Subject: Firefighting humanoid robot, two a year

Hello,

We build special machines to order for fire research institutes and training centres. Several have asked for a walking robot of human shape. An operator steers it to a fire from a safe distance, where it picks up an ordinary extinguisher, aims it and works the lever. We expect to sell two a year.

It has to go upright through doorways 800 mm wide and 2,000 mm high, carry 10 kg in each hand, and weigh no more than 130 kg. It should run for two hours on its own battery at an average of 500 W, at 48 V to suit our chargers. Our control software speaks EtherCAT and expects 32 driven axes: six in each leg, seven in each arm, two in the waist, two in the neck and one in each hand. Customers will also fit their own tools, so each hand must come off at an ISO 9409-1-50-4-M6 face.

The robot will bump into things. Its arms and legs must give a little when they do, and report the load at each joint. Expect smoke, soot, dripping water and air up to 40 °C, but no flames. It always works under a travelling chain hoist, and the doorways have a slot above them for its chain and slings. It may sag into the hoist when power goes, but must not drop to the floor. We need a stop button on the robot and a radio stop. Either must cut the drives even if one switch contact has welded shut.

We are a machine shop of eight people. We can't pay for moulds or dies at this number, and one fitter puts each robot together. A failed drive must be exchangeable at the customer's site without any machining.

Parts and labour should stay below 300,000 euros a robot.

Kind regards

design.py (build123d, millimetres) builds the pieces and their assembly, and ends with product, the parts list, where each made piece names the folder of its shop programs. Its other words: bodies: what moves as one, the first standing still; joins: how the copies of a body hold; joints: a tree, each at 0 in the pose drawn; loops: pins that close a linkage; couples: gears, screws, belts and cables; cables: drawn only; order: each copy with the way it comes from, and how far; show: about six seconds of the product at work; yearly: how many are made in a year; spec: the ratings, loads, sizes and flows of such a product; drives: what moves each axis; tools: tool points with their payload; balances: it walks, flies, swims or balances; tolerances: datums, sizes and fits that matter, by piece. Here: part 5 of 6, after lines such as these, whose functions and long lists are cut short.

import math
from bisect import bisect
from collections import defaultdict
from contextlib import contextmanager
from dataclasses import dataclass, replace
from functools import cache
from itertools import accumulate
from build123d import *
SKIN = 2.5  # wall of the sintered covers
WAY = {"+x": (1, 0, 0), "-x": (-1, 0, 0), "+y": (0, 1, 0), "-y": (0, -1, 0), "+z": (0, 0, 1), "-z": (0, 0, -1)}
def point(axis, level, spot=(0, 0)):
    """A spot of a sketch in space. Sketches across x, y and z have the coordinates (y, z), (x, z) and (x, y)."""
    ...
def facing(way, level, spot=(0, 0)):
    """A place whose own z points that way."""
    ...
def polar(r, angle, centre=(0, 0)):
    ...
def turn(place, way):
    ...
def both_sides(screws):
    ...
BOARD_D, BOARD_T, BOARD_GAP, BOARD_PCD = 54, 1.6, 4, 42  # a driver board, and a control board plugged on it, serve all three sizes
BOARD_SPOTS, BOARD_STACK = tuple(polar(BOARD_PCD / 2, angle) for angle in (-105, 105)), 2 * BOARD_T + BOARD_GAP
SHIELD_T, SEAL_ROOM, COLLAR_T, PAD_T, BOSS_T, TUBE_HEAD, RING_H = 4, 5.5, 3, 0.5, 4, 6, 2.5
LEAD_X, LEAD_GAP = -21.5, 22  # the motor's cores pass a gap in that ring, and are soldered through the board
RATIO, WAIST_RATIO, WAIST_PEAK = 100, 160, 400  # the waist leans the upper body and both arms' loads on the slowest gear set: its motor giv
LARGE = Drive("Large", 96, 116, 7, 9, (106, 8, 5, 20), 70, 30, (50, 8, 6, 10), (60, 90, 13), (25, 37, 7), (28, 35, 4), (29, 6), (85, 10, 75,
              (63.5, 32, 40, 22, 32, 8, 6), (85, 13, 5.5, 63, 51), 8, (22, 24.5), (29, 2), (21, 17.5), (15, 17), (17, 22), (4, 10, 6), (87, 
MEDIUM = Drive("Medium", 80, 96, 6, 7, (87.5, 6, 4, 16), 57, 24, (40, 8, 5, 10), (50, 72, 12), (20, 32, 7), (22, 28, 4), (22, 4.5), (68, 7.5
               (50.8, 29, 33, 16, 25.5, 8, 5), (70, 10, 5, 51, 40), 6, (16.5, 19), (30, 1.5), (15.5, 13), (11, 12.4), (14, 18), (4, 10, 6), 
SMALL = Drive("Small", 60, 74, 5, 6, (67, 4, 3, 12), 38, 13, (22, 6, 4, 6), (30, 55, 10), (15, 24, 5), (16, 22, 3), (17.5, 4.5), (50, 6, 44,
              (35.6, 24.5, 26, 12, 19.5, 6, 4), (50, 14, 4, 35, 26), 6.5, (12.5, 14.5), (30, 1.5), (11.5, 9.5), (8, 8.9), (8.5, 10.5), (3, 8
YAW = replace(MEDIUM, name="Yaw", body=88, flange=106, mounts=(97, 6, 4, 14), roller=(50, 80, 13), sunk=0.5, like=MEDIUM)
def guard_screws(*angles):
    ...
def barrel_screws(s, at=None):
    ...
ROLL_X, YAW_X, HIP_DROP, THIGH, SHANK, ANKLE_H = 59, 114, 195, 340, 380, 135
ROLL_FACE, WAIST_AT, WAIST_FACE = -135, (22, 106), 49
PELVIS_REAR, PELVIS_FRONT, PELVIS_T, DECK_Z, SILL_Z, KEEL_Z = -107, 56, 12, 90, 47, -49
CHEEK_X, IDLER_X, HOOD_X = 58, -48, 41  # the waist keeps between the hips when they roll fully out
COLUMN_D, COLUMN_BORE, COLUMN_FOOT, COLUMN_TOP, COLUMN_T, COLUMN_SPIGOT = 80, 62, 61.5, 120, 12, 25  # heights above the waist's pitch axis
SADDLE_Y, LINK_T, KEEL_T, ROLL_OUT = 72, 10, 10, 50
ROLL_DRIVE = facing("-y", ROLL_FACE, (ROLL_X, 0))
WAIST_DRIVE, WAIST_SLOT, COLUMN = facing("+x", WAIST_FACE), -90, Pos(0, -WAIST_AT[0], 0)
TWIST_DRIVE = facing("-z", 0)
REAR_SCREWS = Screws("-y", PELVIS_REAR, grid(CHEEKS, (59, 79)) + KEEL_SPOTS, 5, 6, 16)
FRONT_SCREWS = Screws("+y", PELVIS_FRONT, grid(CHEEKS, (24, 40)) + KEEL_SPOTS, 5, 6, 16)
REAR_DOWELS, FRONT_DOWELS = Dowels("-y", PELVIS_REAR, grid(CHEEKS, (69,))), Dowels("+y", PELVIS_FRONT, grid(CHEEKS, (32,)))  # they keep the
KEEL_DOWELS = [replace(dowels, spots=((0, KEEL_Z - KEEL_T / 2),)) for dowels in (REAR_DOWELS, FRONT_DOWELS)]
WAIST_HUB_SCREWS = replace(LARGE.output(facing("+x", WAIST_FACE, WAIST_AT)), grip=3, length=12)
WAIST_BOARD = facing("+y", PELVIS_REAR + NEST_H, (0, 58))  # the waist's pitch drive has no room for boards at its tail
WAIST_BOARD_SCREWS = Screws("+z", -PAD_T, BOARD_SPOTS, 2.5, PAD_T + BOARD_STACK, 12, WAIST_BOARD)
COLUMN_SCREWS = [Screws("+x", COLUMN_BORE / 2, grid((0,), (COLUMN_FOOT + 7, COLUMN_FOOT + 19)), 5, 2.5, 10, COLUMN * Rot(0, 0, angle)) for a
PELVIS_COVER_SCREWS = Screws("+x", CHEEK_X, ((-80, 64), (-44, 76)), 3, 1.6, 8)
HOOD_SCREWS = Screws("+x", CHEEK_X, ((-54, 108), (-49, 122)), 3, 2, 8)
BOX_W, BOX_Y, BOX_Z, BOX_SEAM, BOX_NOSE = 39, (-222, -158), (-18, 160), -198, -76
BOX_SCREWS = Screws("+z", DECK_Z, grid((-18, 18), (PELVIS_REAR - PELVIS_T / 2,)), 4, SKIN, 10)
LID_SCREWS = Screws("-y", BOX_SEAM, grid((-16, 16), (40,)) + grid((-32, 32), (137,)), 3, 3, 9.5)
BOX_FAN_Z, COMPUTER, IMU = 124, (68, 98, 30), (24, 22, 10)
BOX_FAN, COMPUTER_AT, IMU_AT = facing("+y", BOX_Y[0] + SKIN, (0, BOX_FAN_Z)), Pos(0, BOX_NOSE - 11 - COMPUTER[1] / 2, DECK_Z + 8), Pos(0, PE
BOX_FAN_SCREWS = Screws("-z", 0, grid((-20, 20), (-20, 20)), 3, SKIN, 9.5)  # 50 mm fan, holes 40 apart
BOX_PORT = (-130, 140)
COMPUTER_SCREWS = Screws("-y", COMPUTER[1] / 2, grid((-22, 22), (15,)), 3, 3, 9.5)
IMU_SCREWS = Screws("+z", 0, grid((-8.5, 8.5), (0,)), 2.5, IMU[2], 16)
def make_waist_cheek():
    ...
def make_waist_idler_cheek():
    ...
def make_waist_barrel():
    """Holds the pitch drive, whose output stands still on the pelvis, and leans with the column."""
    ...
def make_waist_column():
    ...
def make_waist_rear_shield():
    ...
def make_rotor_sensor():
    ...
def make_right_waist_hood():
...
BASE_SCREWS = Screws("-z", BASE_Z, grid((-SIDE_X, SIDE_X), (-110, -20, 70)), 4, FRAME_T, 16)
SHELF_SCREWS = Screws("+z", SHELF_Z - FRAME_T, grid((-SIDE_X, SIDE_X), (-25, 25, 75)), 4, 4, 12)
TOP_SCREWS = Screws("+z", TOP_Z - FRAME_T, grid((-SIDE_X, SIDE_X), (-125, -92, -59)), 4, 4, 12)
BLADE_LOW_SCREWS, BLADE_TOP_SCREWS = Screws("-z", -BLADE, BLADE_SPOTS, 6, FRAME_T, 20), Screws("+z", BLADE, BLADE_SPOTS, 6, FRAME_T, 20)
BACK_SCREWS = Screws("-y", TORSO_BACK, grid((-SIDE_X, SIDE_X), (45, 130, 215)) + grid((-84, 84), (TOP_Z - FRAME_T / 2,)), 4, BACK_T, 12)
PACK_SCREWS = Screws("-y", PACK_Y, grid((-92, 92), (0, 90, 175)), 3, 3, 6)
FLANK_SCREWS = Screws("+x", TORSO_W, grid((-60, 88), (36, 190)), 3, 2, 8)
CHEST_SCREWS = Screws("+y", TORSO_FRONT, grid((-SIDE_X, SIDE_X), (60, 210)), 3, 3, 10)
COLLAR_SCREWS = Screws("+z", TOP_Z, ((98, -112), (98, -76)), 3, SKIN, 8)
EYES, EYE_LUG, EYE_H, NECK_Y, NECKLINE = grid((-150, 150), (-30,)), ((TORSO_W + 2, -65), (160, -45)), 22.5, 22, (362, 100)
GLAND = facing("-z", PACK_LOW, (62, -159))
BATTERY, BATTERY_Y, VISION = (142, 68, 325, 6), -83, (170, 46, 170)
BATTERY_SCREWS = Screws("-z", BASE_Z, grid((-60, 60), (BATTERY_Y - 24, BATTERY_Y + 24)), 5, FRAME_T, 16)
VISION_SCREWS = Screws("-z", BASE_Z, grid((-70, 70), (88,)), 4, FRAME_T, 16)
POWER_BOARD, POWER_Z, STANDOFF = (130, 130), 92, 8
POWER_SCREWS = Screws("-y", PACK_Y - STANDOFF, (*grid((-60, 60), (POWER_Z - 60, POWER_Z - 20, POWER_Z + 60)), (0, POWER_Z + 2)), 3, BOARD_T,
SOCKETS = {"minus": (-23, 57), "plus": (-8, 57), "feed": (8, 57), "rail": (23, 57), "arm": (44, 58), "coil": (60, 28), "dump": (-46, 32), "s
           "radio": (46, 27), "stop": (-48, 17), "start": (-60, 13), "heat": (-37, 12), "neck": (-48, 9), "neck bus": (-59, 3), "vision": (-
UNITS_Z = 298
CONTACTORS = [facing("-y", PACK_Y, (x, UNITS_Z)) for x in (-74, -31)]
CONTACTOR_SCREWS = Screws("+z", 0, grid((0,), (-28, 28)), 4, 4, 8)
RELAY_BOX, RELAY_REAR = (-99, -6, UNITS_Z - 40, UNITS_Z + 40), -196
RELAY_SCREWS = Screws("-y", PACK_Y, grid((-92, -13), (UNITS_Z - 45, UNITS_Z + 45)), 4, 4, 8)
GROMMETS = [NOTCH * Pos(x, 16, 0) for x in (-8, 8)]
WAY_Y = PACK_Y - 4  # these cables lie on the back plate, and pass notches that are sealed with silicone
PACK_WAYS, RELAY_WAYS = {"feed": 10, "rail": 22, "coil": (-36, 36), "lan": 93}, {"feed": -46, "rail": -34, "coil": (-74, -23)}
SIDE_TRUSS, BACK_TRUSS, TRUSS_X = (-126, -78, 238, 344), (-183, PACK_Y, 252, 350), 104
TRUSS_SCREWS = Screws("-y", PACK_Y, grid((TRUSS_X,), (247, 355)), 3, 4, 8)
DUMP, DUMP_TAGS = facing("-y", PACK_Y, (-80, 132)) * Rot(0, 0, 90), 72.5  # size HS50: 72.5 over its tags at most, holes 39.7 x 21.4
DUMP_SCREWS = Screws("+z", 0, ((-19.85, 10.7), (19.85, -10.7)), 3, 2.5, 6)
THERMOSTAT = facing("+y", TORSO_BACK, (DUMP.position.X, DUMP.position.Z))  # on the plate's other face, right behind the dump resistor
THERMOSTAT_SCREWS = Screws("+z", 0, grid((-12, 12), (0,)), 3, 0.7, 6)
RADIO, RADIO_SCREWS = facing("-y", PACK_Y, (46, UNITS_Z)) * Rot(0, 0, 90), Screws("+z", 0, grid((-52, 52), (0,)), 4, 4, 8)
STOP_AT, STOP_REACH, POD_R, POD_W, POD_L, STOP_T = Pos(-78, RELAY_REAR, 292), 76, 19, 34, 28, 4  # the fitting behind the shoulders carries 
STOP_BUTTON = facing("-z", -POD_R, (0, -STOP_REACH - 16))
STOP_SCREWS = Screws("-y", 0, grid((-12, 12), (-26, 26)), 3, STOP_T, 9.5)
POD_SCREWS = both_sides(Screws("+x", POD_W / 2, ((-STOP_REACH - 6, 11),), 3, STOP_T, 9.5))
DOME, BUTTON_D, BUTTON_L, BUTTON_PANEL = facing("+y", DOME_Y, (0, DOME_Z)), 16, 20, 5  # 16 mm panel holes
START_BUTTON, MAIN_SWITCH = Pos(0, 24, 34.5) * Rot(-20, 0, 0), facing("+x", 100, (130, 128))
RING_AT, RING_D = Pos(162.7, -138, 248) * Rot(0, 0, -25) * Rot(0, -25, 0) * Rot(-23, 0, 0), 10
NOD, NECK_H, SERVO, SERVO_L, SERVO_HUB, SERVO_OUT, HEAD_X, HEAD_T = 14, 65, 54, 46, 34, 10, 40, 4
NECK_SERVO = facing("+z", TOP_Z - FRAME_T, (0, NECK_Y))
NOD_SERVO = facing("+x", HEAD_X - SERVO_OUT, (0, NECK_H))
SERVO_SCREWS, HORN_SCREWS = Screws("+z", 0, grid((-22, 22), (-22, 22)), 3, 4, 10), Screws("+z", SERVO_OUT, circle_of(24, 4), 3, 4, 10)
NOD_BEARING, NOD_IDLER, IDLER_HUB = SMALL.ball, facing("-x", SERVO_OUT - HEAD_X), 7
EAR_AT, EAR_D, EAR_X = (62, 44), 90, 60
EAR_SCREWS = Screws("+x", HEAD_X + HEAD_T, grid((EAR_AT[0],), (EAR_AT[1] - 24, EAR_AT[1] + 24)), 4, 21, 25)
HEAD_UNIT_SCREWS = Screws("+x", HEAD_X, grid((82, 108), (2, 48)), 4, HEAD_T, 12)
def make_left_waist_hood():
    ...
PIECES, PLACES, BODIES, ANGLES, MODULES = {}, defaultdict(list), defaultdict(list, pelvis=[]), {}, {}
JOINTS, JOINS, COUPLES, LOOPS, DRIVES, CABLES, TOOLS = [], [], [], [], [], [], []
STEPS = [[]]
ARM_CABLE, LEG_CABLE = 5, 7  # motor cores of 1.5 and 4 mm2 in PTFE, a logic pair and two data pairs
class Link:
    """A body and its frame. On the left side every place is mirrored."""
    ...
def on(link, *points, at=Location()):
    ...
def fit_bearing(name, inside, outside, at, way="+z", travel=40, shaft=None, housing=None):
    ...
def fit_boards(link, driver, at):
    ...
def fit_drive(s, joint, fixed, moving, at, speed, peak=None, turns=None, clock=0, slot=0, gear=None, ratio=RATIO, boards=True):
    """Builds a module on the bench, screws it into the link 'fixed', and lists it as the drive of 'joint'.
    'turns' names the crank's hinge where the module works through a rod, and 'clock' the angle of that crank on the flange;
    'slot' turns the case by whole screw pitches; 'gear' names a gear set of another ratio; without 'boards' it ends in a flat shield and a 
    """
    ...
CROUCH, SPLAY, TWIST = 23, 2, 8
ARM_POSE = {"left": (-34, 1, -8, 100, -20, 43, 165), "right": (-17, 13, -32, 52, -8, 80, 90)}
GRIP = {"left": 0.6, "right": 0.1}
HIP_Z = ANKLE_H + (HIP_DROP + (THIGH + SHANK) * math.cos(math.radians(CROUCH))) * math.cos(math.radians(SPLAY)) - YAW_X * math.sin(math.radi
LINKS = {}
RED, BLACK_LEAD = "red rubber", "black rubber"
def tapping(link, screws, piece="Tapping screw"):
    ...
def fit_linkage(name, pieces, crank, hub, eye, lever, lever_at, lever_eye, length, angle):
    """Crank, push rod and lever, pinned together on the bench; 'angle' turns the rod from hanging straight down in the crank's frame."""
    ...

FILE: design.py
def fit_leg(side, pelvis, front_plate):
    hip = pelvis.hinge(f"{side} hip roll", f"{side} hip", Pos(ROLL_X, 0, 0), "-y", SPLAY, (-40, ROLL_OUT))
    barrel = hip.hinge(f"{side} hip yaw", f"{side} hip barrel", Pos(YAW_X, 0, -HIP_DROP), "-z", 0, (-50, 90))
    thigh = barrel.hinge(f"{side} hip pitch", f"{side} thigh", Location(), "+x", CROUCH, (-60, 120))
    shank = thigh.hinge(f"{side} knee", f"{side} shank", Pos(0, 0, -THIGH), "-x", 2 * CROUCH, (0, 140))
    ankle = shank.hinge(f"{side} ankle pitch", f"{side} ankle", Pos(0, 0, -SHANK), "+x", CROUCH, (-40, 80))
    foot = ankle.hinge(f"{side} ankle roll", f"{side} foot", Location(), "+y", SPLAY, (-45, 45))
    knee_crank = thigh.hinge(f"{side} knee crank", f"{side} knee crank", Pos(0, *KNEE_MOTOR), "-x", 2 * CROUCH)
    ankle_crank = shank.hinge(f"{side} ankle crank", f"{side} ankle crank", Location(), "+x", CROUCH)
    LINKS[side].update(hip=hip, barrel=barrel, thigh=thigh, shank=shank, ankle=ankle, foot=foot)

    yaw = Pos(YAW_X, 0, 0)
    fit_drive(LARGE, f"{side} hip roll", pelvis, hip, ROLL_DRIVE, LARGE.speed)
    cover = pelvis.put("pelvis cover", "+x", 70)
    pelvis.screw(PELVIS_COVER_SCREWS)
    pelvis.put("Roll pad", "+z", 20, ROLL_PAD, glue=cover)
    _, ring = fit_bearing("Roll bearing", pelvis, hip, pelvis.place(facing("+y", SADDLE_Y, (ROLL_X, 0))), shaft=front_plate)
    with hip.group(f"{side} yaw housing", "+x", 120):
        housing = hip.put("Hip yaw housing", at=yaw)
        hip.put("Leg connector", "+x", 40, yaw * Pos(PLUG_X, 0, SILL))
        hip.screw(PLUG_SCREW, at=yaw)
        fit_drive(YAW, f"{side} hip yaw", hip, barrel, yaw * YAW_DRIVE, YAW.speed)
        hip.put("Hip cap", "+z", 20, yaw)
        hip.screw(HIP_CAP_SCREWS, at=yaw)
    for at in (yaw, yaw * Rot(0, 0, 180)):
        hip.pin(housing, SADDLE_DOWELS, at=at)
        hip.put("Hip saddle", "-y", 120, at, "z")
    hip.put("Hip bracket", "-y", 90, yaw, "z")
    hip.screw(LARGE.output(facing("-y", ROLL_FACE)))
    hip.screw(*BRACKET_SETS, at=yaw)
    hip.put("Hip front link", "+y", 30, yaw, "z", press=ring)
    hip.screw(LINK_SCREWS, at=yaw)

    with barrel.group(f"{side} pitch housing", "-z", 30):
        housing = barrel.put("hip pitch housing")
        barrel.put("Yaw collar", "+z", 20, glue=housing)
    barrel.screw(MEDIUM.output(facing("-z", YAW_FACE + HIP_DROP)))
    fit_drive(LARGE, f"{side} hip pitch", barrel, thigh, PITCH_DRIVE, LARGE.speed)
    barrel.put("hip guard", "+x", 30)
    barrel.screw(guard_screws(HIP_GUARD_SCREW), at=HIP_GUARD)
    cap = barrel.put("Hip end cap", "-x", 20)
    barrel.screw(END_CAP_SCREWS, out=(40, "-y"))
    _, hip_ring = fit_bearing("Fork bearing", barrel, thigh, barrel.place(facing("-x", INNER_X)), travel=20, shaft=cap)
    barrel.put("Fan", "+z", 20, HIP_FAN)
    barrel.screw(FAN_SCREWS, at=HIP_FAN)

    outer = thigh.put("thigh outer plate", "+x", 40)
    thigh.screw(LARGE.output(PITCH_DRIVE))
    thigh.put("Thigh sleeve", "-z", 20, facing("+x", OUTER_X, KNEE_MOTOR) * Rot(0, 0, 180))
    thigh.put("Thigh web", "-y", 40, even="x")
    thigh.screw(THIGH_SLEEVE_OUTER, WEB_OUTER_SCREWS)
    fit_drive(LARGE, f"{side} knee", thigh, knee_crank, KNEE_DRIVE, LARGE.speed, turns=f"{side} knee crank", clock=KNEE_PHASE, slot=KNEE_SLOT)
    thigh.put("Knee guard", "+z", 20, KNEE_GUARD)
    thigh.screw(guard_screws(KNEE_GUARD_SCREW), at=KNEE_GUARD)
    with shank.group(f"{side} knee housing", "-x", 16):
        knee = shank.put("knee housing")
        fit_drive(LARGE, f"{side} ankle pitch", shank, ankle_crank, ANKLE_DRIVE, LARGE.speed, turns=f"{side} ankle crank", clock=-ANKLE_PHASE)
        fit_bearing("Knee bearing", shank, thigh, shank.place(facing("+x", OUTER_X)), shaft=knee, housing=outer)
        _, knee_ring = fit_bearing("Knee bearing", shank, thigh, shank.place(facing("-x", INNER_X)), shaft=knee)
        shank.put("Fan", "+z", 20, KNEE_FAN)
        shank.screw(FAN_SCREWS, at=KNEE_FAN)
        shank.put("Knee saddle", (0, *polar(1, 133)), 20, even="x")
        shank.screw(KNEE_SADDLE_SCREWS)
        neck = shank.put("Shin neck", "-z", 20)
        shank.screw(NECK_SCREWS)
    shank.sideways(16, "-z")
    JOINS.append([thigh.put("thigh inner plate", "-x", 25, press=hip_ring), knee_ring, "press"])
    thigh.screw(THIGH_SLEEVE_INNER, WEB_INNER_SCREWS, out=(30, "+y"))
    thigh.put("Thigh panel", "-y", 20, even="x")
    thigh.screw(PANEL_SCREWS)
    thigh.put("Knee drive cowl", "+z", 20, COWL * Rot(0, 0, 22.5))
    thigh.screw(COWL_SCREWS, at=COWL)
    shank.pin(knee, LEVER_DOWELS, at=KNEE_LEVER)
    knee_hub, ankle_hub = facing("+x", KNEE_FACE) * Rot(0, 0, KNEE_PHASE), ANKLE_DRIVE * Rot(0, 0, -ANKLE_PHASE)
    fit_linkage(f"{side} knee rod", ("Knee crank", "Knee rod", "knee lever"), knee_crank, knee_hub, KNEE_EYE, shank, KNEE_LEVER, LEVER_EYE, KNEE_ROD, 2 * CROUCH - KNEE_LEAN)
    shank.screw(LEVER_SCREWS, at=KNEE_LEVER)
    shank.put("Knee cap", "+z", 20, KNEE_LEVER)
    shank.screw(KNEE_CAP_SCREWS, at=KNEE_LEVER)

    tube = shank.put("Shin tube", "-z", 50, glue=neck)
    shank.pin(shank.put("Fork block", "-z", 40, glue=tube), *both_sides(FORK_DOWELS))
    shank.screw(*SHIN_SCREWS)
    with ankle.group(f"{side} ankle and foot", "+y", 200):
        housing = ankle.put("Ankle housing", even="x")
        axle = ankle.put("Ankle axle", "+z", 130, facing("+x", 0), press=housing)
        fit_drive(MEDIUM, f"{side} ankle roll", ankle, foot, FOOT_DRIVE, MEDIUM.speed)
        nose = ankle.put("Ankle nose", "+y", 20, even="x")
        ankle.screw(NOSE_SCREWS)
        ankle.pin(housing, HEEL_LEVER_DOWELS, at=HEEL_LEVER)
        _, ring = fit_bearing("Toe bearing", ankle, foot, ankle.place(facing("+y", TOE_Y)), shaft=nose)
        foot.put("Heel bracket", "-y", 20, even="x")
        foot.screw(MEDIUM.output(FOOT_DRIVE))
        with foot.group(f"{side} sole", "+y", 12):
            foot.pin(foot.put("Foot cradle", even="x"), HEEL_DOWELS, TOE_DOWELS)
            foot.put("Foot force sensor", "-z", 20, even="x")
            plate = foot.put("Foot plate", "-z", 20, even="x")
            foot.screw(SENSOR_TOP_SCREWS, SENSOR_FOOT_SCREWS)
            foot.put("Sole", "-z", 20, glue=plate)
        foot.sideways(12, "-z")
        foot.put("Toe bracket", "+y", 20, even="x", press=ring)
        foot.screw(HEEL_SCREWS, TOE_SCREWS)
    for at in (Location(), Rot(0, 0, 180)):
        _, ring = fit_bearing("Ankle bearing", ankle, shank, ankle.place(at * facing("+x", FORK_X)), travel=20, shaft=axle)
        shank.put("Fork plate", "+x", 20, at, press=ring)
        shank.screw(FORK_SCREWS, at=at, out=(30, "+y"))
    fit_linkage(f"{side} ankle rod", ("Ankle crank", "Ankle rod", "heel lever"), ankle_crank, ankle_hub, ANKLE_EYE, ankle, HEEL_LEVER, HEEL_EYE, SHANK, -CROUCH)
    ankle.screw(HEEL_LEVER_SCREWS, at=HEEL_LEVER, out=(28, "+y"))


def fit_pulley(link, at, holder, piece="Pulley"):
    link.put(piece, "+x", PULLEY_WAY, at)  # it turns on its pin, but counts with the link
    link.put("Pulley pin", "+z", 24, at * Pos(0, 0, -PULLEY_PIN / 2), press=holder)


def fit_pulley_pair(link, at):
    link.step([link.copy("Pulley", at * facing("+x", x)) for x in (-PULLEY_R, PULLEY_R)], "-z", 30, at)


def fit_finger_pin(link, at, bone):
    link.put("Finger pin", "+z", FINGER_W + 2, at * facing("+x", -FINGER_W / 2), press=bone)


def fit_finger(side, finger, hand, palm):
    """Pins a finger together and into the palm; gives the tendon's way through it."""
    (root, spread, curls), grip, name = DIGITS[finger], f"{side} grip", f"{side} {finger} spread"
    sign, pin = math.copysign(1, spread), spread_pin(root, spread)
    swung = hand.hinge(name, name, pin, "-y" if spread > 0 else "+y", (1 - GRIP[side]) * abs(spread), (0, abs(spread)))
    link, z, come = Link(name, swung.place(Pos(-sign * SPREAD_X, 0, 0), "x"), hand.left), -KNUCKLE, 0
    # the ratios are those of the hand closing on nothing
    COUPLES.append({"follows": name, "drive": grip, "ratio": -abs(spread) / SPOOL_TURN, "cable": True})
    strands = {x: [(hand, strand(root, x, ROOT_TOP + 1), turn(root, WAY["-z"]))] for x in (-1, 1)}
    cord_at = (sign * CORD_ROOT[0], CORD_ROOT[1])
    cord = on(hand, (*cord_at, PALM_KNOT), (*cord_at, ROOT_TOP + 1.5), at=root) + on(link, (*cord_at, 1), (*cord_at, -3), (0.4 * sign, CORD_ROOT[1], -13))
    with hand.group(f"{side} {finger}", "-z", 16, root * Rot(0, -(1 - GRIP[side]) * spread, 0)):
        fork = link.put("Right knuckle" if (spread > 0) != hand.left else "Left knuckle", even="x")
        for k, curl in enumerate(curls, 1):
            name, (piece, go) = f"{side} {finger} {k}", ("Phalanx", LEAVE) if k < len(curls) else ("Fingertip", TIP_SLANT)
            joint, idler = Pos(0, 0, z), Pos(0, 0, z + FINGER_IDLER)
            bone = link.hinge(name, name, joint, "+x", GRIP[side] * curl, (0, curl))
            fit_pulley_pair(link, idler)
            fit_finger_pin(link, idler, fork)
            fit_pulley_pair(link, joint)
            copy = bone.put(piece, "-z", 20, even="x")
            fit_finger_pin(link, joint, fork)
            COUPLES.append({"follows": name, "drive": grip, "ratio": curl / SPOOL_TURN, "cable": True})
            for x, way in strands.items():
                way += [(link, *spot) for spot in weave(x, z + FINGER_IDLER, -1, come, (come - WEAVE) / 2, -WEAVE) + weave(x, z, 1, WEAVE)]
                way += [(bone, *spot) for spot in weave(x, 0, 1, -go)]
            cord += [(link, (0, CORD_Y, z + 0.5), "-z"), (bone, (0, CORD_Y, -0.5), "-z")]
            link, z, fork, come = bone, -PHALANX, copy, LEAVE
        fit_pulley(link, TIP_PULLEY, fork)
    hand.put("Spread pin", "+z", SPREAD_PIN + 2, pin * facing("+y", (ROOT_BACK + FINGER_R - SPREAD_PIN) / 2), press=palm)
    cable(CORD, "black rubber", cord, on(link, (0, CORD_Y, TIP_KNOT)))  # this elastic cord opens and spreads the finger
    tip = [(link, (TIP_PULLEY * Pos(polar(PULLEY_R, angle))).position, turn(TIP_PULLEY, polar(1, angle + 90))) for angle in range(-90, 91, 45)]
    return strands[-1] + tip + [(bone, spot, -heading) for bone, spot, heading in back(strands[1])]


def fit_hand(side, hand):
    hand.put("Hand adapter", "-z", 20)
    hand.screw(SMALL.output(facing("-z", 0)))
    hand.put("Wrist force sensor", "-z", 20)
    hand.screw(CELL_SCREWS)
    hand.put("Wrist plate", "-z", 20, even="x")
    palm = hand.put("palm", "-z", 20)
    hand.screw(PALM_SCREWS)
    grip = f"{side} grip"
    spool = hand.hinge(grip, f"{side} spool", HAND_MOTOR, "+z", GRIP[side] * SPOOL_TURN, (0, SPOOL_TURN))
    with hand.group(f"{side} hand motor", "-y", 40):
        motor = [hand.copy("Hand motor case", HAND_MOTOR), spool.copy("Hand motor shaft")]
        hand.step(motor, "-y", 40)
        spool.put("Tendon spool", "+z", 15, glue=motor[1])
        hand.put("Motor strap", "-y", 20, even="x", glue=motor[0])  # motor and strap are changed as one
    DRIVES.append({"joint": grip, "by": motor, "rated": 2, "peak": 3.5, "speed": 540, "brake": False})  # 10 kg hooked on four fingers ask 0.9 N m; the peak puts 206 N in a tendon that bears 1,500
    tapping(hand, STRAP_SCREWS)
    with hand.group(f"{side} hand board", "-y", 40):
        hand.put("Hand board case", even="x")
        fit_boards(hand, "Hand driver board", HAND_BOARD)
        tapping(hand, HAND_BOARD_SCREWS, "Long tapping screw")
        hand.put("Hand board lid", "-y", 20, even="x")
        tapping(hand, CASE_LID_SCREWS, "Small tapping screw")
    tapping(hand, CASE_SCREWS)
    runs, wound = tendon_runs(), Link(spool.name, hand.frame, hand.left)
    for corners, r, openings in reversed(runs):
        for place in pulleys(corners, r, openings):
            fit_pulley(hand, place, palm, "Pulley" if r == PULLEY_R else "Palm pulley")
    wraps = [[(hand, *spot) for *_, spots in bends(corners, r) for spot in spots] for corners, r, _ in runs]
    tendon = on(wound, runs[0][0][0]) + wraps[0]
    for finger, wrap in zip(DIGITS, wraps[1:]):
        tendon += fit_finger(side, finger, hand, palm) + wrap
    cable(TENDON, "dark grey plastic", tendon, on(wound, runs[-1][0][-1]))
    TOOLS.append({"on": palm, "at": hand.spot((0, 30, -130)), "payload_kg": 10})


def fit_arm(side, torso):
    pitch, roll, yaw, bend, twist, flex, spin = ARM_POSE[side]
    shoulder = torso.hinge(f"{side} shoulder pitch", f"{side} shoulder", SHOULDER, "+x", pitch, (-90, 180))
    upper = shoulder.hinge(f"{side} shoulder roll", f"{side} upper arm", Location(), "-y", roll, (0, 195))
    elbow = upper.hinge(f"{side} arm yaw", f"{side} elbow link", Location(), "+z", yaw, (-145, 145))
    forearm = elbow.hinge(f"{side} elbow", f"{side} forearm", Pos(0, *ELBOW_AT), "+x", bend, (-15, 145))
    cuff = forearm.hinge(f"{side} forearm yaw", f"{side} cuff", Pos(0, -FOREARM_BACK, 0), "+z", twist, (-145, 145))
    wrist = cuff.hinge(f"{side} wrist pitch", f"{side} wrist", Pos(0, 0, -FOREARM), "+x", flex, (-85, 85))
    hand = wrist.hinge(f"{side} wrist rotation", f"{side} hand", Pos(0, 0, HAND_FACE), "+z", spin, (-170, 170))
    LINKS[side].update(shoulder=shoulder, upper=upper, elbow=elbow, forearm=forearm, cuff=cuff, wrist=wrist, hand=hand)

    fit_drive(MEDIUM, f"{side} shoulder pitch", torso, shoulder, SHOULDER * SHOULDER_DRIVE, 230)
    torso.put("collar cover", turn(SHOULDER, WAY["+x"]), 60)
    torso.screw(COLLAR_SCREWS, replace(BLADE_TOP_SCREWS, at=SHOULDER))
    shoulder.put("Shoulder link", "+x", 20, even="z")
    shoulder.screw(MEDIUM.output(SHOULDER_DRIVE))
    fit_drive(MEDIUM, f"{side} shoulder roll", shoulder, upper, LIFT_DRIVE, 230, slot=LIFT_SLOT)
    barrel = shoulder.put("Shoulder barrel", "+z", 110, LIFT_BARREL)
    shoulder.screw(barrel_screws(MEDIUM, LIFT_BARREL))
    shoulder.put("Shoulder dome", "+z", 20, LIFT_BARREL * Pos(0, 0, BARREL_L), snap=barrel)
    with upper.group(f"{side} upper arm frame", "-y", 20):
        upper.put("Upper arm bracket", even="x")
        upper.put("Upper arm sleeve", "-z", 20, ARM_SLEEVE)
        upper.screw(ARM_SLEEVE_SCREWS)
        fit_drive(MEDIUM, f"{side} arm yaw", upper, elbow, ARM_DRIVE, 345)
    upper.screw(MEDIUM.output(LIFT_DRIVE))
    upper.put("upper arm rear shell", "-y", 80)
    upper.put("upper arm front shell", "+y", 70)
    upper.screw(*ARM_COVER_SCREWS)
    with elbow.group(f"{side} elbow frame", "-z", 30):
        elbow.put("elbow link")
        elbow.put("elbow barrel", "-x", 40)
        elbow.screw(barrel_screws(MEDIUM, ELBOW_BARREL))
        elbow.put("elbow cover", "+z")
        elbow.sideways(50, "-x")
        elbow.screw(BAND_SCREWS)
    elbow.screw(MEDIUM.output(ARM_DRIVE), out=(32.5, "+y"))
    fit_drive(MEDIUM, f"{side} elbow", elbow, forearm, ELBOW_DRIVE, 345, slot=ELBOW_SLOT)
    elbow.put("elbow cup", "-y", 80)
    elbow.screw(CUP_SCREWS)
    with forearm.group(f"{side} forearm frame", "+x", 20):
        forearm.put("forearm bracket")
        forearm.put("Forearm sleeve", "-z", 20, FOREARM_SLEEVE)
        forearm.screw(FOREARM_SLEEVE_SCREWS)
        fit_drive(SMALL, f"{side} forearm yaw", forearm, cuff, FOREARM_DRIVE, SMALL.speed)
    forearm.screw(MEDIUM.output(facing("+x", ELBOW_FACE)))
    forearm.put("forearm outer shell", "+x", 80)
    forearm.put("forearm inner shell", "-x")
    forearm.sideways(100, "-z")
    forearm.screw(*FOREARM_COVER_SCREWS, out=(45, "-z"))
    with cuff.group(f"{side} cuff frame", "-z", 80):
        cuff.put("Forearm link")
        cuff.put("Forearm cuff", "+z", 40)
        cuff.screw(CUFF_SCREWS)
    cuff.screw(SMALL.output(facing("-z", FOREARM_FACE)))
    cuff.put("Small barrel", "+z", 30, WRIST_BARREL)
    cuff.screw(barrel_screws(SMALL, WRIST_BARREL), out=(BARREL_L + 7, "-z"))
    fit_drive(SMALL, f"{side} wrist pitch", cuff, wrist, WRIST_DRIVE, SMALL.speed, slot=WRIST_SLOT)
    with wrist.group(f"{side} wrist frame", "+x", 20):
        wrist.put("Wrist bracket")
        wrist.put("Forearm sleeve", "-z", 20, WRIST_SLEEVE)
        wrist.screw(WRIST_SLEEVE_SCREWS)
        fit_drive(SMALL, f"{side} wrist rotation", wrist, hand, HAND_DRIVE, SMALL.speed, peak=28)
    wrist.screw(SMALL.output(facing("+x", WRIST_FACE)))
    wrist.put("Wrist outer shell", "+x", 70)
    wrist.put("Wrist inner shell", "-x", 65)
    wrist.screw(*WRIST_COVER_SCREWS, out=(45, "-z"))
    fit_hand(side, hand)


def fit_servo(joint, fixed, moving, at, way, side=None):
    unit = [fixed.copy("Neck servo case", at), moving.copy("Neck servo output", moving.frame.inverse() * fixed.frame * at if joint == "neck yaw" else Rot(NOD, 0, 0) * facing("+x", HEAD_X - SERVO_OUT))]
    fixed.step(unit, way, 20)
    if side:
        fixed.sideways(SERVO_OUT + 0.5, side)
    fixed.screw(SERVO_SCREWS, at=at, out=(20, "+z"))
    DRIVES.append({"joint": joint, "by": unit, "rated": 6, "peak": 15, "speed": 172, "brake": False})


def fit_head(neck, head):
    yoke = neck.put("Neck yoke", "+z", 20)
    neck.screw(replace(HORN_SCREWS, level=0))
    fit_servo("neck pitch", neck, head, NOD_SERVO, "-x", "+z")
    skull = LINKS["right"]["head"] = Link(head.name, head.frame * Rot(NOD, 0, 0))
    race, _ = fit_bearing("Small ball bearing", skull, neck, skull.place(NOD_IDLER * Pos(0, 0, SERVO_OUT - IDLER_HUB - NOD_BEARING[2])), travel=20, housing=yoke)
    skull.put("Neck idler hub", "+z", 20, NOD_IDLER, press=race)
    with skull.group("head frame", "+z", 120):
        skull.put("Head sensor unit")
        skull.put("Head plate", "+x", 20, Pos(HEAD_X, 0, 0))
        skull.put("Head plate", "-x", 20, Pos(-HEAD_X - HEAD_T, 0, 0))
        skull.screw(*both_sides(HEAD_UNIT_SCREWS))
    for at in (facing("+x", HEAD_X - SERVO_OUT), NOD_IDLER):
        skull.screw(HORN_SCREWS, at=at)
    with skull.group("head covers", "+y", 220):
        cover = skull.put("Head shell")
        skull.put("Visor", "+y", 30, glue=cover)
        skull.put("Crown panel", "+z", 30, glue=cover)
        for side in (skull, skull.side(True)):
            side.put("cheek panel", "+x", 40, glue=cover)
            side.put("brow louvre", "+x", 60, glue=cover)
    for side in (skull, skull.side(True)):
        side.put("Ear insert", "+z", 30, facing("+x", EAR_X, EAR_AT))
        side.screw(EAR_SCREWS)


def cable(d, finish, *runs):
    """A cable through runs of spots (link, point); at each it heads toward its neighbours, unless a heading follows the point."""
    way = [spot for run in runs for spot in run]
    spots = [Vector(link.spot(p)) for link, p, *_ in way]
    legs = [(b - a).normalized() for a, b in zip(spots, spots[1:])]
    heads = [legs[0], *[(a + b).normalized() for a, b in zip(legs, legs[1:])], legs[-1]]
    CABLES.append({"d": d, "finish": finish, "through": [[link.name, list(p), link.way(*given) if given else list(h)] for (link, _, *given), p, h in zip(way, spots, heads)]})


def fit_button(link, piece, at):
    link.put(piece, "+z", 30, at)
    link.put("Button nut", "+z", 15, at * Pos(0, 0, -BUTTON_PANEL) * Rot(180, 0, 90))

def fit_robot():
    pelvis = Link("pelvis", Pos(0, 0, HIP_Z))
    # Each range is free with the other links out of its way. The waist leans fully back only when it isn't turned; the controller keeps links apart.
    yoke = pelvis.hinge("waist pitch", "waist yoke", Pos(0, *WAIST_AT), "-x", 0, (-20, 45))
    torso = yoke.hinge("waist yaw", "torso", COLUMN * Pos(0, 0, COLUMN_TOP), "+z", TWIST, (-90, 90))
    neck = torso.hinge("neck yaw", "neck", NECK_SERVO * Pos(0, 0, SERVO_OUT), "+z", 0, (-80, 80))
    head = neck.hinge("neck pitch", "head", Pos(0, 0, NECK_H), "-x", NOD, (-30, 60))
    for side in ("left", "right"):
        LINKS[side] = {"pelvis": pelvis.side(side == "left"), "torso": torso.side(side == "left"), "neck": neck}

    barrel = yoke.put("Waist barrel")
    fit_drive(LARGE, "waist pitch", yoke, pelvis, WAIST_DRIVE, 210, WAIST_PEAK, slot=WAIST_SLOT, gear="Waist", ratio=WAIST_RATIO, boards=False)
    _, ring = fit_bearing("Fork bearing", yoke, pelvis, yoke.place(facing("-x", IDLER_X)), shaft=barrel)
    cheeks = pelvis.put("Waist idler cheek", "-x", 30, press=ring), pelvis.put("Waist cheek", "+x", 20)
    pelvis.screw(WAIST_HUB_SCREWS)
    for k, cheek in enumerate(cheeks):
        pelvis.pin(cheek, *[replace(dowels, spots=(dowels.spots[k],)) for dowels in (REAR_DOWELS, FRONT_DOWELS)])
    with pelvis.group("pelvis rear plate", "-y", 30):
        pelvis.put("Thermal pad", "+z", 20, WAIST_BOARD * Pos(0, 0, -PAD_T), glue=pelvis.put("Pelvis rear plate"))
        fit_boards(pelvis, "Driver board", WAIST_BOARD)
        pelvis.screw(WAIST_BOARD_SCREWS)
    with pelvis.group("keel", "+y", 20):
        pelvis.pin(pelvis.put("Pelvis keel"), *KEEL_DOWELS)
        pelvis.put("Inertial unit", "+z", 20, IMU_AT)
        pelvis.screw(IMU_SCREWS, at=IMU_AT)
    front_plate = pelvis.put("Pelvis front plate", "+y", 20)
    pelvis.screw(REAR_SCREWS, FRONT_SCREWS)
    for side in LINKS:
        fit_leg(side, LINKS[side]["pelvis"], front_plate)
    pelvis.put("Pelvis box", "-y", 60)
    pelvis.screw(BOX_SCREWS)
    pelvis.put("Motion computer", "-y", 120, COMPUTER_AT)
    tapping(pelvis, replace(COMPUTER_SCREWS, at=COMPUTER_AT))
    with pelvis.group("pelvis box lid", "-y", 30):
        pelvis.put("Pelvis box lid")
        pelvis.put("Box fan", "+z", 30, BOX_FAN)
        tapping(pelvis, replace(BOX_FAN_SCREWS, at=BOX_FAN))
    tapping(pelvis, LID_SCREWS)

    with yoke.group("torso frame", "+z", 40):
        torso.put("Torso base")
        fit_drive(YAW, "waist yaw", torso, yoke, TWIST_DRIVE, 290)
        yoke.put("Waist column", "-z", 20, COLUMN)
        yoke.screw(MEDIUM.output(COLUMN * facing("-z", COLUMN_TOP)))
        for side in LINKS.values():
            side["torso"].put("torso side", "+z", 20)
        torso.put("Vision computer", "+y", 60)
        torso.screw(BASE_SCREWS, VISION_SCREWS)
        torso.put("Torso shelf", "+z", 90)
        torso.screw(SHELF_SCREWS)
        for side in LINKS.values():
            side["torso"].put("Shoulder plate", "+z", 20, SHOULDER, "z")
            side["torso"].screw(BLADE_LOW_SCREWS, at=SHOULDER)
        with torso.group("torso top", "+z", 70):
            torso.put("Torso top")
            fit_servo("neck yaw", torso, neck, NECK_SERVO, "-z")
            eyes = [torso.put("Lifting eye", "+z", 25, Pos(*spot, TOP_Z)) for spot in EYES]
            torso.step([torso.copy("Eye nut", facing("-z", TOP_Z - FRAME_T, spot)) for spot in EYES], "-z", 15)
        with torso.group("back plate", "-y", 30):
            torso.put("Back plate")
            torso.put("Thermostat", "+z", 20, THERMOSTAT)
            torso.screw(THERMOSTAT_SCREWS, at=THERMOSTAT)
        torso.screw(TOP_SCREWS, BACK_SCREWS)
    yoke.screw(*COLUMN_SCREWS)
    for side in LINKS.values():
        side["pelvis"].put("waist hood", "+x", 50)
        side["pelvis"].screw(HOOD_SCREWS)
    for piece, at, screws in (*[("Contactor", at, CONTACTOR_SCREWS) for at in CONTACTORS], ("Radio", RADIO, RADIO_SCREWS), ("Dump resistor", DUMP, DUMP_SCREWS)):
        torso.put(piece, "+z", 20, at)
        torso.screw(screws, at=at)
    torso.step([torso.copy("Standoff", place) for place in POWER_SCREWS.places(-STANDOFF)], "-y", 10)
    torso.put("Power board", "+z", 20, facing("-y", POWER_SCREWS.level, (0, POWER_Z)))
    torso.screw(POWER_SCREWS)
    torso.put("Contactor cover", "-y", 60)
    torso.screw(RELAY_SCREWS)
    torso.put("Stop bracket", "-y", 20, STOP_AT)
    tapping(torso, replace(STOP_SCREWS, at=STOP_AT))
    with torso.group("stop pod", "-y", 30):
        torso.put("Stop pod", at=STOP_AT)
        fit_button(torso, "Stop button", STOP_AT * STOP_BUTTON)
        torso.sideways(15.5, "+y")
    for screws in POD_SCREWS:
        tapping(torso, replace(screws, at=STOP_AT))
    for side in LINKS.values():
        side["torso"].put("Back truss", "-y", 20, Pos(TRUSS_X, 0, 0), "x")
        side["torso"].screw(TRUSS_SCREWS)
    with torso.group("back housing", "-y", 70):
        housing = torso.put("Back housing")
        for at in GROMMETS:
            torso.put("Grommet", "+z", 10, at, snap=housing)
        torso.put("Tether gland", "+z", 20, GLAND)
        torso.put("Gland nut", "-z", 10, GLAND * Pos(0, 0, -SKIN - 6))
    torso.put("flank cover", "+x", 20)
    torso.side(True).put("flank cover", "+x", 20)
    with torso.group("chest cover", "+y", 60):
        chest = torso.put("Chest cover")
        fit_button(torso, "Main switch", MAIN_SWITCH)
    torso.screw(PACK_SCREWS, *both_sides(FLANK_SCREWS), CHEST_SCREWS)
    with torso.group("chest dome", "+y", 20):
        torso.put("Chest dome", at=DOME, glue=chest)
        fit_button(torso, "Start button", DOME * START_BUTTON)
    torso.put("Battery", "+z", BATTERY[2] + 80)
    for side in LINKS.values():
        side["torso"].screw(replace(BATTERY_SCREWS, spots=BATTERY_SCREWS.spots[2:]), out=(20, "+x"))
    fit_head(neck, head)
    for side, eye in zip(LINKS, eyes):
        fit_arm(side, LINKS[side]["torso"])
        ring, strap = LINKS[side]["torso"].put("Lifting ring", turn(RING_AT.inverse(), WAY["-y"]), 150, RING_AT, "x"), LINKS[side]["torso"].copy("lifting strap")
        STEPS[-1].append({"put": [strap], "in_place": "threaded"})
        JOINS.extend([[strap, eye, "tie"], [strap, ring, "tie"]])  # the sling's sewn eye hangs loose in both


def back(run):
    return run[::-1]


def bight(link, r, top, low, centre=(0, 0)):
    """A loop that lies round a sleeve and back, and rolls out as the joint turns either way."""
    return on(link, *[(*polar(r, 180 + angle, centre), top + (low - top) * drop) for angle, drop in ((45, 0.02), (85, 0.06), (120, 0.2), (138, 0.5), (120, 0.8), (85, 0.93), (45, 0.96))])


def wire_module(module):
    s, face = module.size, module.size.board_z - BOARD_T
    channel, shield, top = s.body / 2 - 1.4, s.end_z - SHIELD_T, s.board_z - BOARD_STACK
    bend = [(1 - s.lead_r, 0, shield - 2.6), (4 - s.lead_r, 0, shield - 3.6), (LEAD_X, 0, s.board_z + s.lead / 2)] if s is not SMALL else [(LEAD_X, 0, s.board_z)]
    cable(s.lead, RED, module.spots((-s.lead_r, 0, s.stack_z - s.motor[2]), (-s.lead_r, 0, shield + 1), *bend))
    y = 14 if module.link.left else -14  # modules aren't mirrored
    cable(0.6, "orange plastic", module.spots((s.spline[0] / 2 - 2, 0, s.cup_z + 0.5), (s.motor[0] / 2 + 1, 0, s.reader_z), (channel, 0, s.reader_z - 5), (channel, 0, s.reader_z - 9),
                                              (channel, 0, s.end_z), (channel, 0, shield - 1), (BOARD_D / 2 + 0.7, 0, face - 1), (BOARD_D / 2 - 0.5, y / 2, top - 1), (20, y, top - 0.3)))


def wire_waist_module(module):
    """Its leads bow under the left hood as the waist leans, and pass over the cheek to the boards on the pelvis."""
    s, pelvis = module.size, LINKS["right"]["pelvis"]
    channel, shield = s.body / 2 - 1.4, s.end_z - SHIELD_T
    cable(s.lead, RED, module.spots((-s.lead_r, 0, s.stack_z - s.motor[2]), (-s.lead_r, 0, shield - 1)),
          on(pelvis, (-68, 18, 138), (-72, 6, 128), (-72, -6, 128), (-70, -20, 142), (-60, -32, 153), (-47, -44, 144), (-46, -62, 120), (-44, -63, 92), (-32, -80, 68)),
          on(pelvis, (LEAD_X, 0, BOARD_STACK), at=WAIST_BOARD))
    cable(0.6, "orange plastic", module.spots((s.spline[0] / 2 - 2, 0, s.cup_z + 0.5), (s.motor[0] / 2 + 1, 0, s.reader_z), (channel, 0, s.reader_z - 5), (channel, 0, s.reader_z - 9),
                                              (channel, 0, s.end_z + 3), (channel, 0, s.end_z), (channel - 3, 0, shield + 1), (channel - 6, 0, shield + 1), (23, 0, shield + 1), (20, 0, shield - 0.5)))
    cable(2, BLACK_LEAD, module.spots((-14, 0, shield - 5), (-22, 0, shield - 9)),
          on(pelvis, (-66, 2, 128), (-63, -18, 146), (-58, -34, 148), (-45, -46, 136), (-43, -57, 118), (-40, -60, 92), (-18, -80, 78)), on(pelvis, (-10, -14, BOARD_STACK), at=WAIST_BOARD))


def wire_fan(module, link, fan):
    x, hub = LARGE.body / 2 + 2.5, fan * Pos(0, 0, 2)
    level = (module.at.inverse() * hub).position.Z
    cable(1.5, BLACK_LEAD, module.spots((-6, 0, LARGE.board_z - BOARD_T), (-7, 0, -LARGE.length), (-16, 0, -LARGE.length - 3), (6 - x, 0, -LARGE.length - 2.5),
                                        (-x, 0, 4 - LARGE.length), (-x, 0, 12 - LARGE.length), (-x, 0, level - 14)), on(link, hub.position))


def wire_leg(side):
    torso, pelvis, hip, barrel, thigh, shank, ankle, foot = (LINKS[side][name] for name in ("torso", "pelvis", "hip", "barrel", "thigh", "shank", "ankle", "foot"))
    roll, yaw, pitch, knee, lift, tilt = (MODULES[f"{side} {joint}"] for joint in ("hip roll", "hip yaw", "hip pitch", "knee", "ankle pitch", "ankle roll"))
    tube = Pos(YAW_X, 0, 0)
    cable(LEG_CABLE, BLACK_LEAD, socket(torso, "leg"), on(torso, (39, -168, 32), (42, -158, 8), (48, -136, -4), (66, -112, -14)),
          on(pelvis, (72, -104, 178), (52, -92, 168), (30, -74, 172), (24, -66, 140), (22, -60, 100), (16, -44, 66), (12, -10, 42), (28, 28, 22), (52, 20, 4)), back(roll.end(4.5)))
    cable(LEG_CABLE, RED, roll.end(-4.5), on(hip, (-102, 16, -7), (-86, 21, -15), (-62, 4, -26), (-51, -8, -23), (-37, -29, -12), (-14, -36, 7), (18, -23, 18), (43, -4, -5), (48, 0, SILL + 72), at=tube))
    cable(LEG_CABLE, RED, on(hip, (48, 11, -80), (37, 27, -64), (33, 31, -16), (14, 28, 17), (1, 8, 14), at=tube), back(yaw.end(-4.5)))
    cable(LEG_CABLE, "light grey rubber", yaw.end(4.5), on(hip, (-11, 0, 14), (-30, 6, 18), (-46, 9, 5), (-51, 3, -27), (-56, 3, -37), (-86, 16, -66), (-101, -5, -95), at=tube),
          on(barrel, (-112, -40, 62), (-116, -22, 24), (-100, -5, 3), (-79, -4.5, 0)), back(pitch.end(0)))
    cable(LEG_CABLE, BLACK_LEAD, pitch.spots((4.5, 0, LARGE.board_z - BOARD_T)), on(barrel, (-79, 4.5, 0), (-100, 6, -10)),
          on(thigh, (-106, 8, -50), (-94, 10, -92), (-70, 8, -108), (-40, -4, -135), (-27, -16, -176)), back(knee.side(-4, d=LEG_CABLE)))
    cable(LEG_CABLE, BLACK_LEAD, knee.side(4, d=LEG_CABLE), on(thigh, (-30, -15, -220), (-52, -10, -240), (-42, -16, -260), (-10, -18, -232), (20, -16, -206), (46, -14, -216), (50, -8, -256), (49, 30, -280)),
          on(shank, (49, *polar(70, 60)), (49, *polar(84, 26)), (47, *polar(78, 4)), (44, 57, 0)), back(lift.side(0, 0, LEG_CABLE)))
    cable(LEG_CABLE, BLACK_LEAD, lift.end(3), on(shank, (66, 0, -16), (65, 0, -41), (50, 0, -51.5), (44, 0, -52), (28, 0, -52), (21, 0, -52), (4, 0, -72), (0, 0, -110), (0, 0, -250), (0, 14, -280), (0, 36, -300)),
          on(ankle, (10, 4, 62), (14, -12, 84), (2, -24, 78)), back(tilt.side(3.5, 8, LEG_CABLE)))
    cable(4, RED, tilt.side(-3.5, 8), on(ankle, (22, -46, 68), (56, -66, 40), (66, -68, -20)), on(foot, (68, -52, -74), (56, -36, -94), (*polar(45, -15, (0, SENSOR_Y)), -95)))
    wire_fan(pitch, barrel, HIP_FAN)
    wire_fan(lift, shank, KNEE_FAN)


def wire_arm(side):
    torso, shoulder, upper, elbow, forearm, cuff, wrist, hand = (LINKS[side][name] for name in ("torso", "shoulder", "upper", "elbow", "forearm", "cuff", "wrist", "hand"))
    pitch, roll, yaw, bend, twist, flex, spin = (MODULES[f"{side} {joint}"] for joint in ("shoulder pitch", "shoulder roll", "arm yaw", "elbow", "forearm yaw", "wrist pitch", "wrist rotation"))
    cable(6, RED, socket(torso, "arm"), on(torso, (46, -165, 156), (49, -156, 173), (50, -139, 175), (53, -128, 190), (76, -130, 224), (88, -104, 250), (86, -56, 268),
                                           (62, -36, 282), (27, -18, 296), (34, 4, 297)), back(pitch.end(-4)))
    cable(ARM_CABLE, BLACK_LEAD, pitch.side(0), on(torso, (-160, 54, -18), (-168, 44, -62), (-158, 40, -84), (-146, 44, -62), (-134, 54, -24), (-110, 59, -9), (-84, 59, -8), at=SHOULDER), on(shoulder, (-62, 66, 30), (-60, 68, 8), (-60, 54, -2)), back(roll.side(3, 11)))
    spiral = [point("y", 68, polar(30, angle)) for angle in range(110, -151, -52)]  # a spare turn under the dome
    cable(ARM_CABLE, BLACK_LEAD, roll.end(0), on(shoulder, (-10, 72, 6), (-20, 70, 18), *spiral, (-40, 62, -4), (-43.3, 55, -4), (-47, 50.5, -4), (-55, 50, -5), (-64, 50, -20)), on(upper, (-66, 40, -56), (-71, 16, -77), (-63, 2, -82)), back(yaw.side(0, 10)))
    cable(ARM_CABLE, BLACK_LEAD, yaw.side(3, 4), bight(upper, 49, -88, -160), on(upper, (-51, 0, -168)), on(elbow, (-49, 5, -206), (-49, 13, -229)), back(bend.side(0, 11)))
    cable(ARM_CABLE, BLACK_LEAD, bend.end(0), on(forearm, (-69, 0, -2), (-77, -4, -20), (-74, -12, -56), (-60, -15, -75)), back(twist.side(0)))
    cable(ARM_CABLE, BLACK_LEAD, twist.side(2, 4), bight(forearm, 43, -84, -158, (0, -FOREARM_BACK)), on(forearm, (-45, -22, -162)), on(cuff, (-47, 0, -178), (-48.5, 0, -196)), back(flex.side(0, 8)))
    cable(ARM_CABLE, BLACK_LEAD, flex.end(0), on(wrist, (-72, 0, -3), (-80, 0, -20), (-77, 0, -48), (-63, 0, -63)), back(spin.side(0)))
    cable(3, BLACK_LEAD, spin.side(3, 4), bight(wrist, 37.5, -70, -142), on(wrist, (-38.7, 0, -146), (-38.7, 0, -154), (-38.7, 0, -162)), on(hand, (*polar(40, 120), -12), (*polar(31, 180), -18), (-38, -22, -26)),
          on(hand, (-45, -44, -36), (-38, *CASE_PORT), (-24, *CASE_PORT), (-8, *CASE_PORT)), on(hand, (0, 0, BOARD_T), at=HAND_BOARD))
    cable(2, BLACK_LEAD, on(hand, (-14, -6, BOARD_STACK), at=HAND_BOARD), on(hand, (-28, *CASE_PORT), (-37, *CASE_PORT), (-42, -44, -44), (-39, -26, -54), (*polar(CELL_D / 2, 205), -56)))
    cable(3, BLACK_LEAD, on(hand, (10, 0, BOARD_T), at=HAND_BOARD),
          on(hand, (26, *CASE_PORT), (38, *CASE_PORT), (45, -42, -56), (41, -29, -85), (20, -24, -95), (*polar(HAND_MOTOR_D / 2, -70, (0, -7)), -95)))


def socket(torso, name):
    x, z = SOCKETS[name]
    return on(torso, (x, POWER_SCREWS.level - BOARD_T, POWER_Z + z))


def through(link, grommet):
    return [(link, spot, turn(grommet, WAY["+z"])) for link, spot in on(link, (0, 0, -5), (0, 0, 3), at=grommet)]


def up_the_back(torso, low, top):
    return [(torso, (x, WAY_Y, z), "+z") for x, z in ((low, 185), (low, 193), (top, RELAY_BOX[2] - 12), (top, RELAY_BOX[2] + 2))]


def wire_body():
    torso, pelvis, neck, head = (LINKS["right"][name] for name in ("torso", "pelvis", "neck", "head"))
    twist, stud, pack = MODULES["waist yaw"], PACK_Y - 44, BATTERY_Y - BATTERY[1] / 2
    lid = COMPUTER_AT.position.Z + COMPUTER[2]
    cable(7, RED, on(torso, (-2, pack, 172), (-2, -156, 172), (-6, -168, 158)), socket(torso, "plus"))
    cable(7, BLACK_LEAD, on(torso, (-14, pack, 172), (-14, -156, 172), (-20, -168, 158)), socket(torso, "minus"))
    poles = [at.position.X + x for at in CONTACTORS for x in (-9, 9)]
    for name, x in (("feed", poles[0]), ("rail", poles[3])):
        cable(7, BLACK_LEAD, socket(torso, name), on(torso, (PACK_WAYS[name], -163, 156), (PACK_WAYS[name], -150, 172)), up_the_back(torso, PACK_WAYS[name], RELAY_WAYS[name]),
              on(torso, (RELAY_WAYS[name] - 3, -154, 270), ((x + RELAY_WAYS[name]) / 2, -174, 271), (x, stud - 3.5, 284), (x, stud - 3.5, UNITS_Z)))
    cable(7, RED, on(torso, *[(x, stud - 3.5, UNITS_Z) for x in poles[1:3]]))
    for side, at, low, top in zip((torso.side(True), torso), CONTACTORS, PACK_WAYS["coil"], RELAY_WAYS["coil"]):
        cable(3, BLACK_LEAD, socket(side, "coil"), on(side, (58, -160, 132), (38, -156, 166)), up_the_back(torso, low, top),
              on(torso, (top, -152, 265), (at.position.X, -160, 271), (at.position.X, -162, UNITS_Z - 20)))
    for end in (-1, 1):
        tag = end * (DUMP_TAGS / 2 - 2)
        cable(2, RED, socket(torso, "dump"), on(torso, (tag / 3 - 6, -28, 25), (tag, -7, 21), (tag, 0, 8.5), at=DUMP))
        x = 2 * end - 82
        cable(1.5, BLACK_LEAD, socket(torso, "heat"), on(torso, (x + 34, -168, 94), (x + 6, -160, 66), (x, -144, 60), (x, -128, 60), (x, -104, 84), (x, -98, 120)),
              on(torso, (6 * end, 0, 27), (6 * end, 0, 20), at=THERMOSTAT))
    cable(4, BLACK_LEAD, socket(torso, "switch"), on(torso, (56, -170, 116), (80, -160, 66), (82, -144, 56), (82, -128, 56), (88, -60, 72), (91, 40, 100), (91, 100, 104), (89, 127, 104), (70, 134, 112)),
          on(torso, (0, 0, -BUTTON_L - 10), (0, 0, -BUTTON_L), at=MAIN_SWITCH))
    cable(3, BLACK_LEAD, socket(torso, "start"), on(torso, (-66, -164, 96), (-80, -158, 64), (-82, -144, 56), (-82, -128, 56), (-88, -60, 72), (-91, 40, 110), (-91, 100, 130), (-87, 128, 142), (-30, 156, 190)),
          on(torso, (0, 0, -BUTTON_L - 24), (0, 0, -BUTTON_L), at=DOME * START_BUTTON))
    cable(12, BLACK_LEAD, socket(torso, "tether"), on(torso, (28, -182, 108), (50, -180, 52), (60, -166, 14)), on(torso, *[(0, 0, z) for z in (-20, -8, 26, 40)], at=GLAND),
          on(pelvis, (102, -180, 100), (130, -240, -40), (195, -330, -245), (285, -470, -450), (350, -590, -760), (420, -760, 7 - HIP_Z)))
    cable(6, BLACK_LEAD, socket(torso, "waist"), on(torso, (18, -170, 42), (50, -160, 28), (78, -152, 30), (82, -132, 32), (83, -60, 46), (78, -16, 76), (66, -2, 104)), back(twist.side(0)))
    cable(6, BLACK_LEAD, twist.end(0), on(torso, (-4, 6, 170), (-30, 14, 208), (-62, 10, 180), (-72, 0, 100), (-76, -22, 16), (-66, -62, -10)),
          on(pelvis, (-26, -92, 196), (-8, -70, 170), (-6, -64, 130), (-4, -58, 90), (2, -72, 62)), on(pelvis, (4, 0, 12), (4, 0, BOARD_T), at=WAIST_BOARD))
    # This lead and the motion computer's blue one lie in a bight under the torso, which pays out as the waist leans and turns
    cable(7, BLACK_LEAD, socket(torso, "motion"), on(torso, (-6, -168, 34), (4, -156, 8), (8, -136, -10), (24, -122, -24), (70, -118, -24), (90, -92, -4), (88, -62, -6), (82, -48, -26)),
          on(pelvis, (82, -46, 174), (76, -90, 160), (70, -110, 154), (54, -126, 144), (36, -128, 141), (14, -116, 144), (0, -100, 140), (0, -96, lid)))
    cable(3, BLACK_LEAD, on(pelvis, (-14, -134, lid), (-22, -131, 139), (-38, *BOX_PORT), (-48, -112, 136), (-42, -80, 128), (-32, -68, 116), (-12, -52, 86), (0, -36, 56), (0, -6, 36), (0, 38, 0), (0, PELVIS_FRONT - 12, KEEL_Z + 10)))
    cable(1.5, BLACK_LEAD, on(pelvis, (0, COMPUTER_AT.position.Y - COMPUTER[1] / 2, BOX_FAN_Z), (0, BOX_Y[0] + SKIN + 10, BOX_FAN_Z)))
    vision = VISION_SCREWS.spots[0][1] + 10 - VISION[1] / 2
    cable(5, BLACK_LEAD, socket(torso, "vision"), on(torso, (-20, -170, 48), (-50, -158, 28), (-78, -152, 30), (-82, -132, 32), (-86, -20, 44), (-76, 40, 66), (-70, vision, 70)))
    # the service loops behind the shoulders
    cable(5, RED, socket(torso, "stop"), on(torso, (-42, -168, 122), (-22, -178, 150)), through(torso, GROMMETS[0]),
          on(torso, (-8, -202, 206), (-10, -240, 246), (-18, -305, 256), (-28, -360, 278), (-32, -370, 308), (-36, -335, 332), (-40, -275, 336), (-62, -224, 332), (-78, -212, 308)),
          on(torso, (0, -40, -3), (0, -70, -3), (0, -STOP_REACH - 9, -3), at=STOP_AT))
    cable(5, BLACK_LEAD, socket(torso, "radio"), on(torso, (38, -168, 134), (18, -180, 154)), through(torso, GROMMETS[1]),
          on(torso, (6, -204, 212), (0, -244, 258), (-12, -305, 268), (-18, -354, 284), (-22, -362, 310), (-46, -340, 328), (-90, -318, 326), (-108, -300, 300), (-100, -322, 272), (-62, -346, 270),
             (-34, -334, 296), (-20, -290, 320), (6, -230, 312), (16, PACK_Y - 36, 300)))
    cable(5, "blue plastic", on(torso, (36, PACK_Y - 36, 314), (42, -222, 320), (60, -266, 372), (58, -240, 404), (38, -170, 396), (30, -128, 376), (30, -127, 340), (62, -126, 260), (84, -112, 215),
                                (83, -50, 190), (50, 30, 172), (40, vision, 170)))
    cable(5, "blue plastic", on(torso, (58, PACK_Y - 36, 314), (62, -218, 320), (74, -262, 384), (76, -240, 416), (80, -180, 396), (92, -152, 356), (94, -146, 300), (PACK_WAYS["lan"], WAY_Y, 240), (PACK_WAYS["lan"], WAY_Y, 218), (84, -146, 196), (76, -147, 100), (70, -147, 14),
                                (66, -136, -4), (72, -114, -10), (90, -58, 8), (94, -38, -22)),
          on(pelvis, (102, -52, 172), (102, -98, 156), (88, -130, 142), (62, -138, 136), (36, -135, 139), (16, -142, 143), (2, -158, 140), (0, -162, lid)))
    for name, d, x in (("neck", 4, 1.5), ("neck bus", 2.5, -2)):  # 24 V, and beside it the RS-485 pair with its ground; each is chained from the yaw servo to the pitch servo
        cable(d, BLACK_LEAD, socket(torso, name), on(torso, (-46, -174, 112), (-30, -172, 156), (-21, -146, 175), (-22, -128, 180), (-62, -126, 225), (-84, -112, 265), (-82, -52, 300),
                                                     (-50, -38, 326), (-14, -28, 330), (-8, NECK_Y - SERVO / 2, 330), at=Pos(x, 0, x)))
        cable(d, BLACK_LEAD, on(torso, (0, NECK_Y - SERVO / 2, 334), (0, -24, 337), (0, -30, 351), (0, -30, 364), (2, -58, 392), (6, -48, 426), at=Pos(x, 0, 0)), on(neck, (8 + x, -SERVO / 2, NECK_H)))
    cable(6, BLACK_LEAD, on(torso, (20, vision + 4, BASE_Z + VISION[2]), (18, 62, 218), (6, 14, 226), (4, 10, 262), (12, 56, 286), (12, 62, 330), (10, 60, 375)), on(head, (10, 42, -2), (10, 62, 14)))


fit_robot()
wire_body()
for side in LINKS:
    wire_leg(side)
    wire_arm(side)
for joint, module in MODULES.items():
    (wire_waist_module if joint == "waist pitch" else wire_module)(module)


def stride(side, lift):
    return {f"{side} {joint}": lift * share for joint, share in (("hip pitch", 1), ("knee", 1.6), ("ankle pitch", 0.6), ("hip roll", 0.15), ("ankle roll", 0.15), ("hip yaw", 0.3))}


def reach(side, *angles):
    joints = ("shoulder pitch", "shoulder roll", "arm yaw", "elbow", "forearm yaw", "wrist pitch", "wrist rotation", "grip")
    return {f"{side} {joint}": angle - ANGLES[f"{side} {joint}"] for joint, angle in zip(joints, angles)}


SHOW = [
    {"move": {**stride("left", 28), **reach("right", -10, 24, -15, 70, 0, 40, 60, 0)}, "seconds": 0.9},
    {"move": stride("left", 0), "seconds": 0.6},
    {"move": {**stride("right", 28), **reach("left", 0, 14, -10, 80, -10, 20, 110, 360)}, "seconds": 0.9},
    {"move": stride("right", 0), "seconds": 0.6},
    {"move": {**reach("left", 45, 18, -10, 40, 0, 0, 80, 380), **reach("right", 20, 20, 0, 60, 20, 15, 70, 430), "waist yaw": 22, "waist pitch": 10, "neck yaw": 20, "neck pitch": -12}, "seconds": 1.3},
    {"move": {"waist yaw": -30, "neck yaw": -20, "left wrist pitch": -55}, "seconds": 1.2},
    {"move": {"waist yaw": 10, "neck yaw": 10, "left wrist pitch": -25}, "seconds": 1},
]


def copies(name, piece):
    return [place * piece for place in PLACES[name]]


if __name__ == "__main__":
    assembly = Compound(children=[
        *copies("Waist cheek", make_waist_cheek()),  # Waist cheek
        *copies("Waist idler cheek", make_waist_idler_cheek()),  # Waist idler cheek
        *copies("Waist barrel", make_waist_barrel()),  # Waist barrel
        *copies("Waist column", make_waist_column()),  # Waist column
        *copies("Waist rear shield", make_waist_rear_shield()),  # Waist rear shield

        *copies("Rotor sensor", make_rotor_sensor()),  # Rotor sensor
        *copies("Left waist hood", make_left_waist_hood()),  # Left waist hood
        *copies("Right waist hood", make_right_waist_hood()),  # Right waist hood
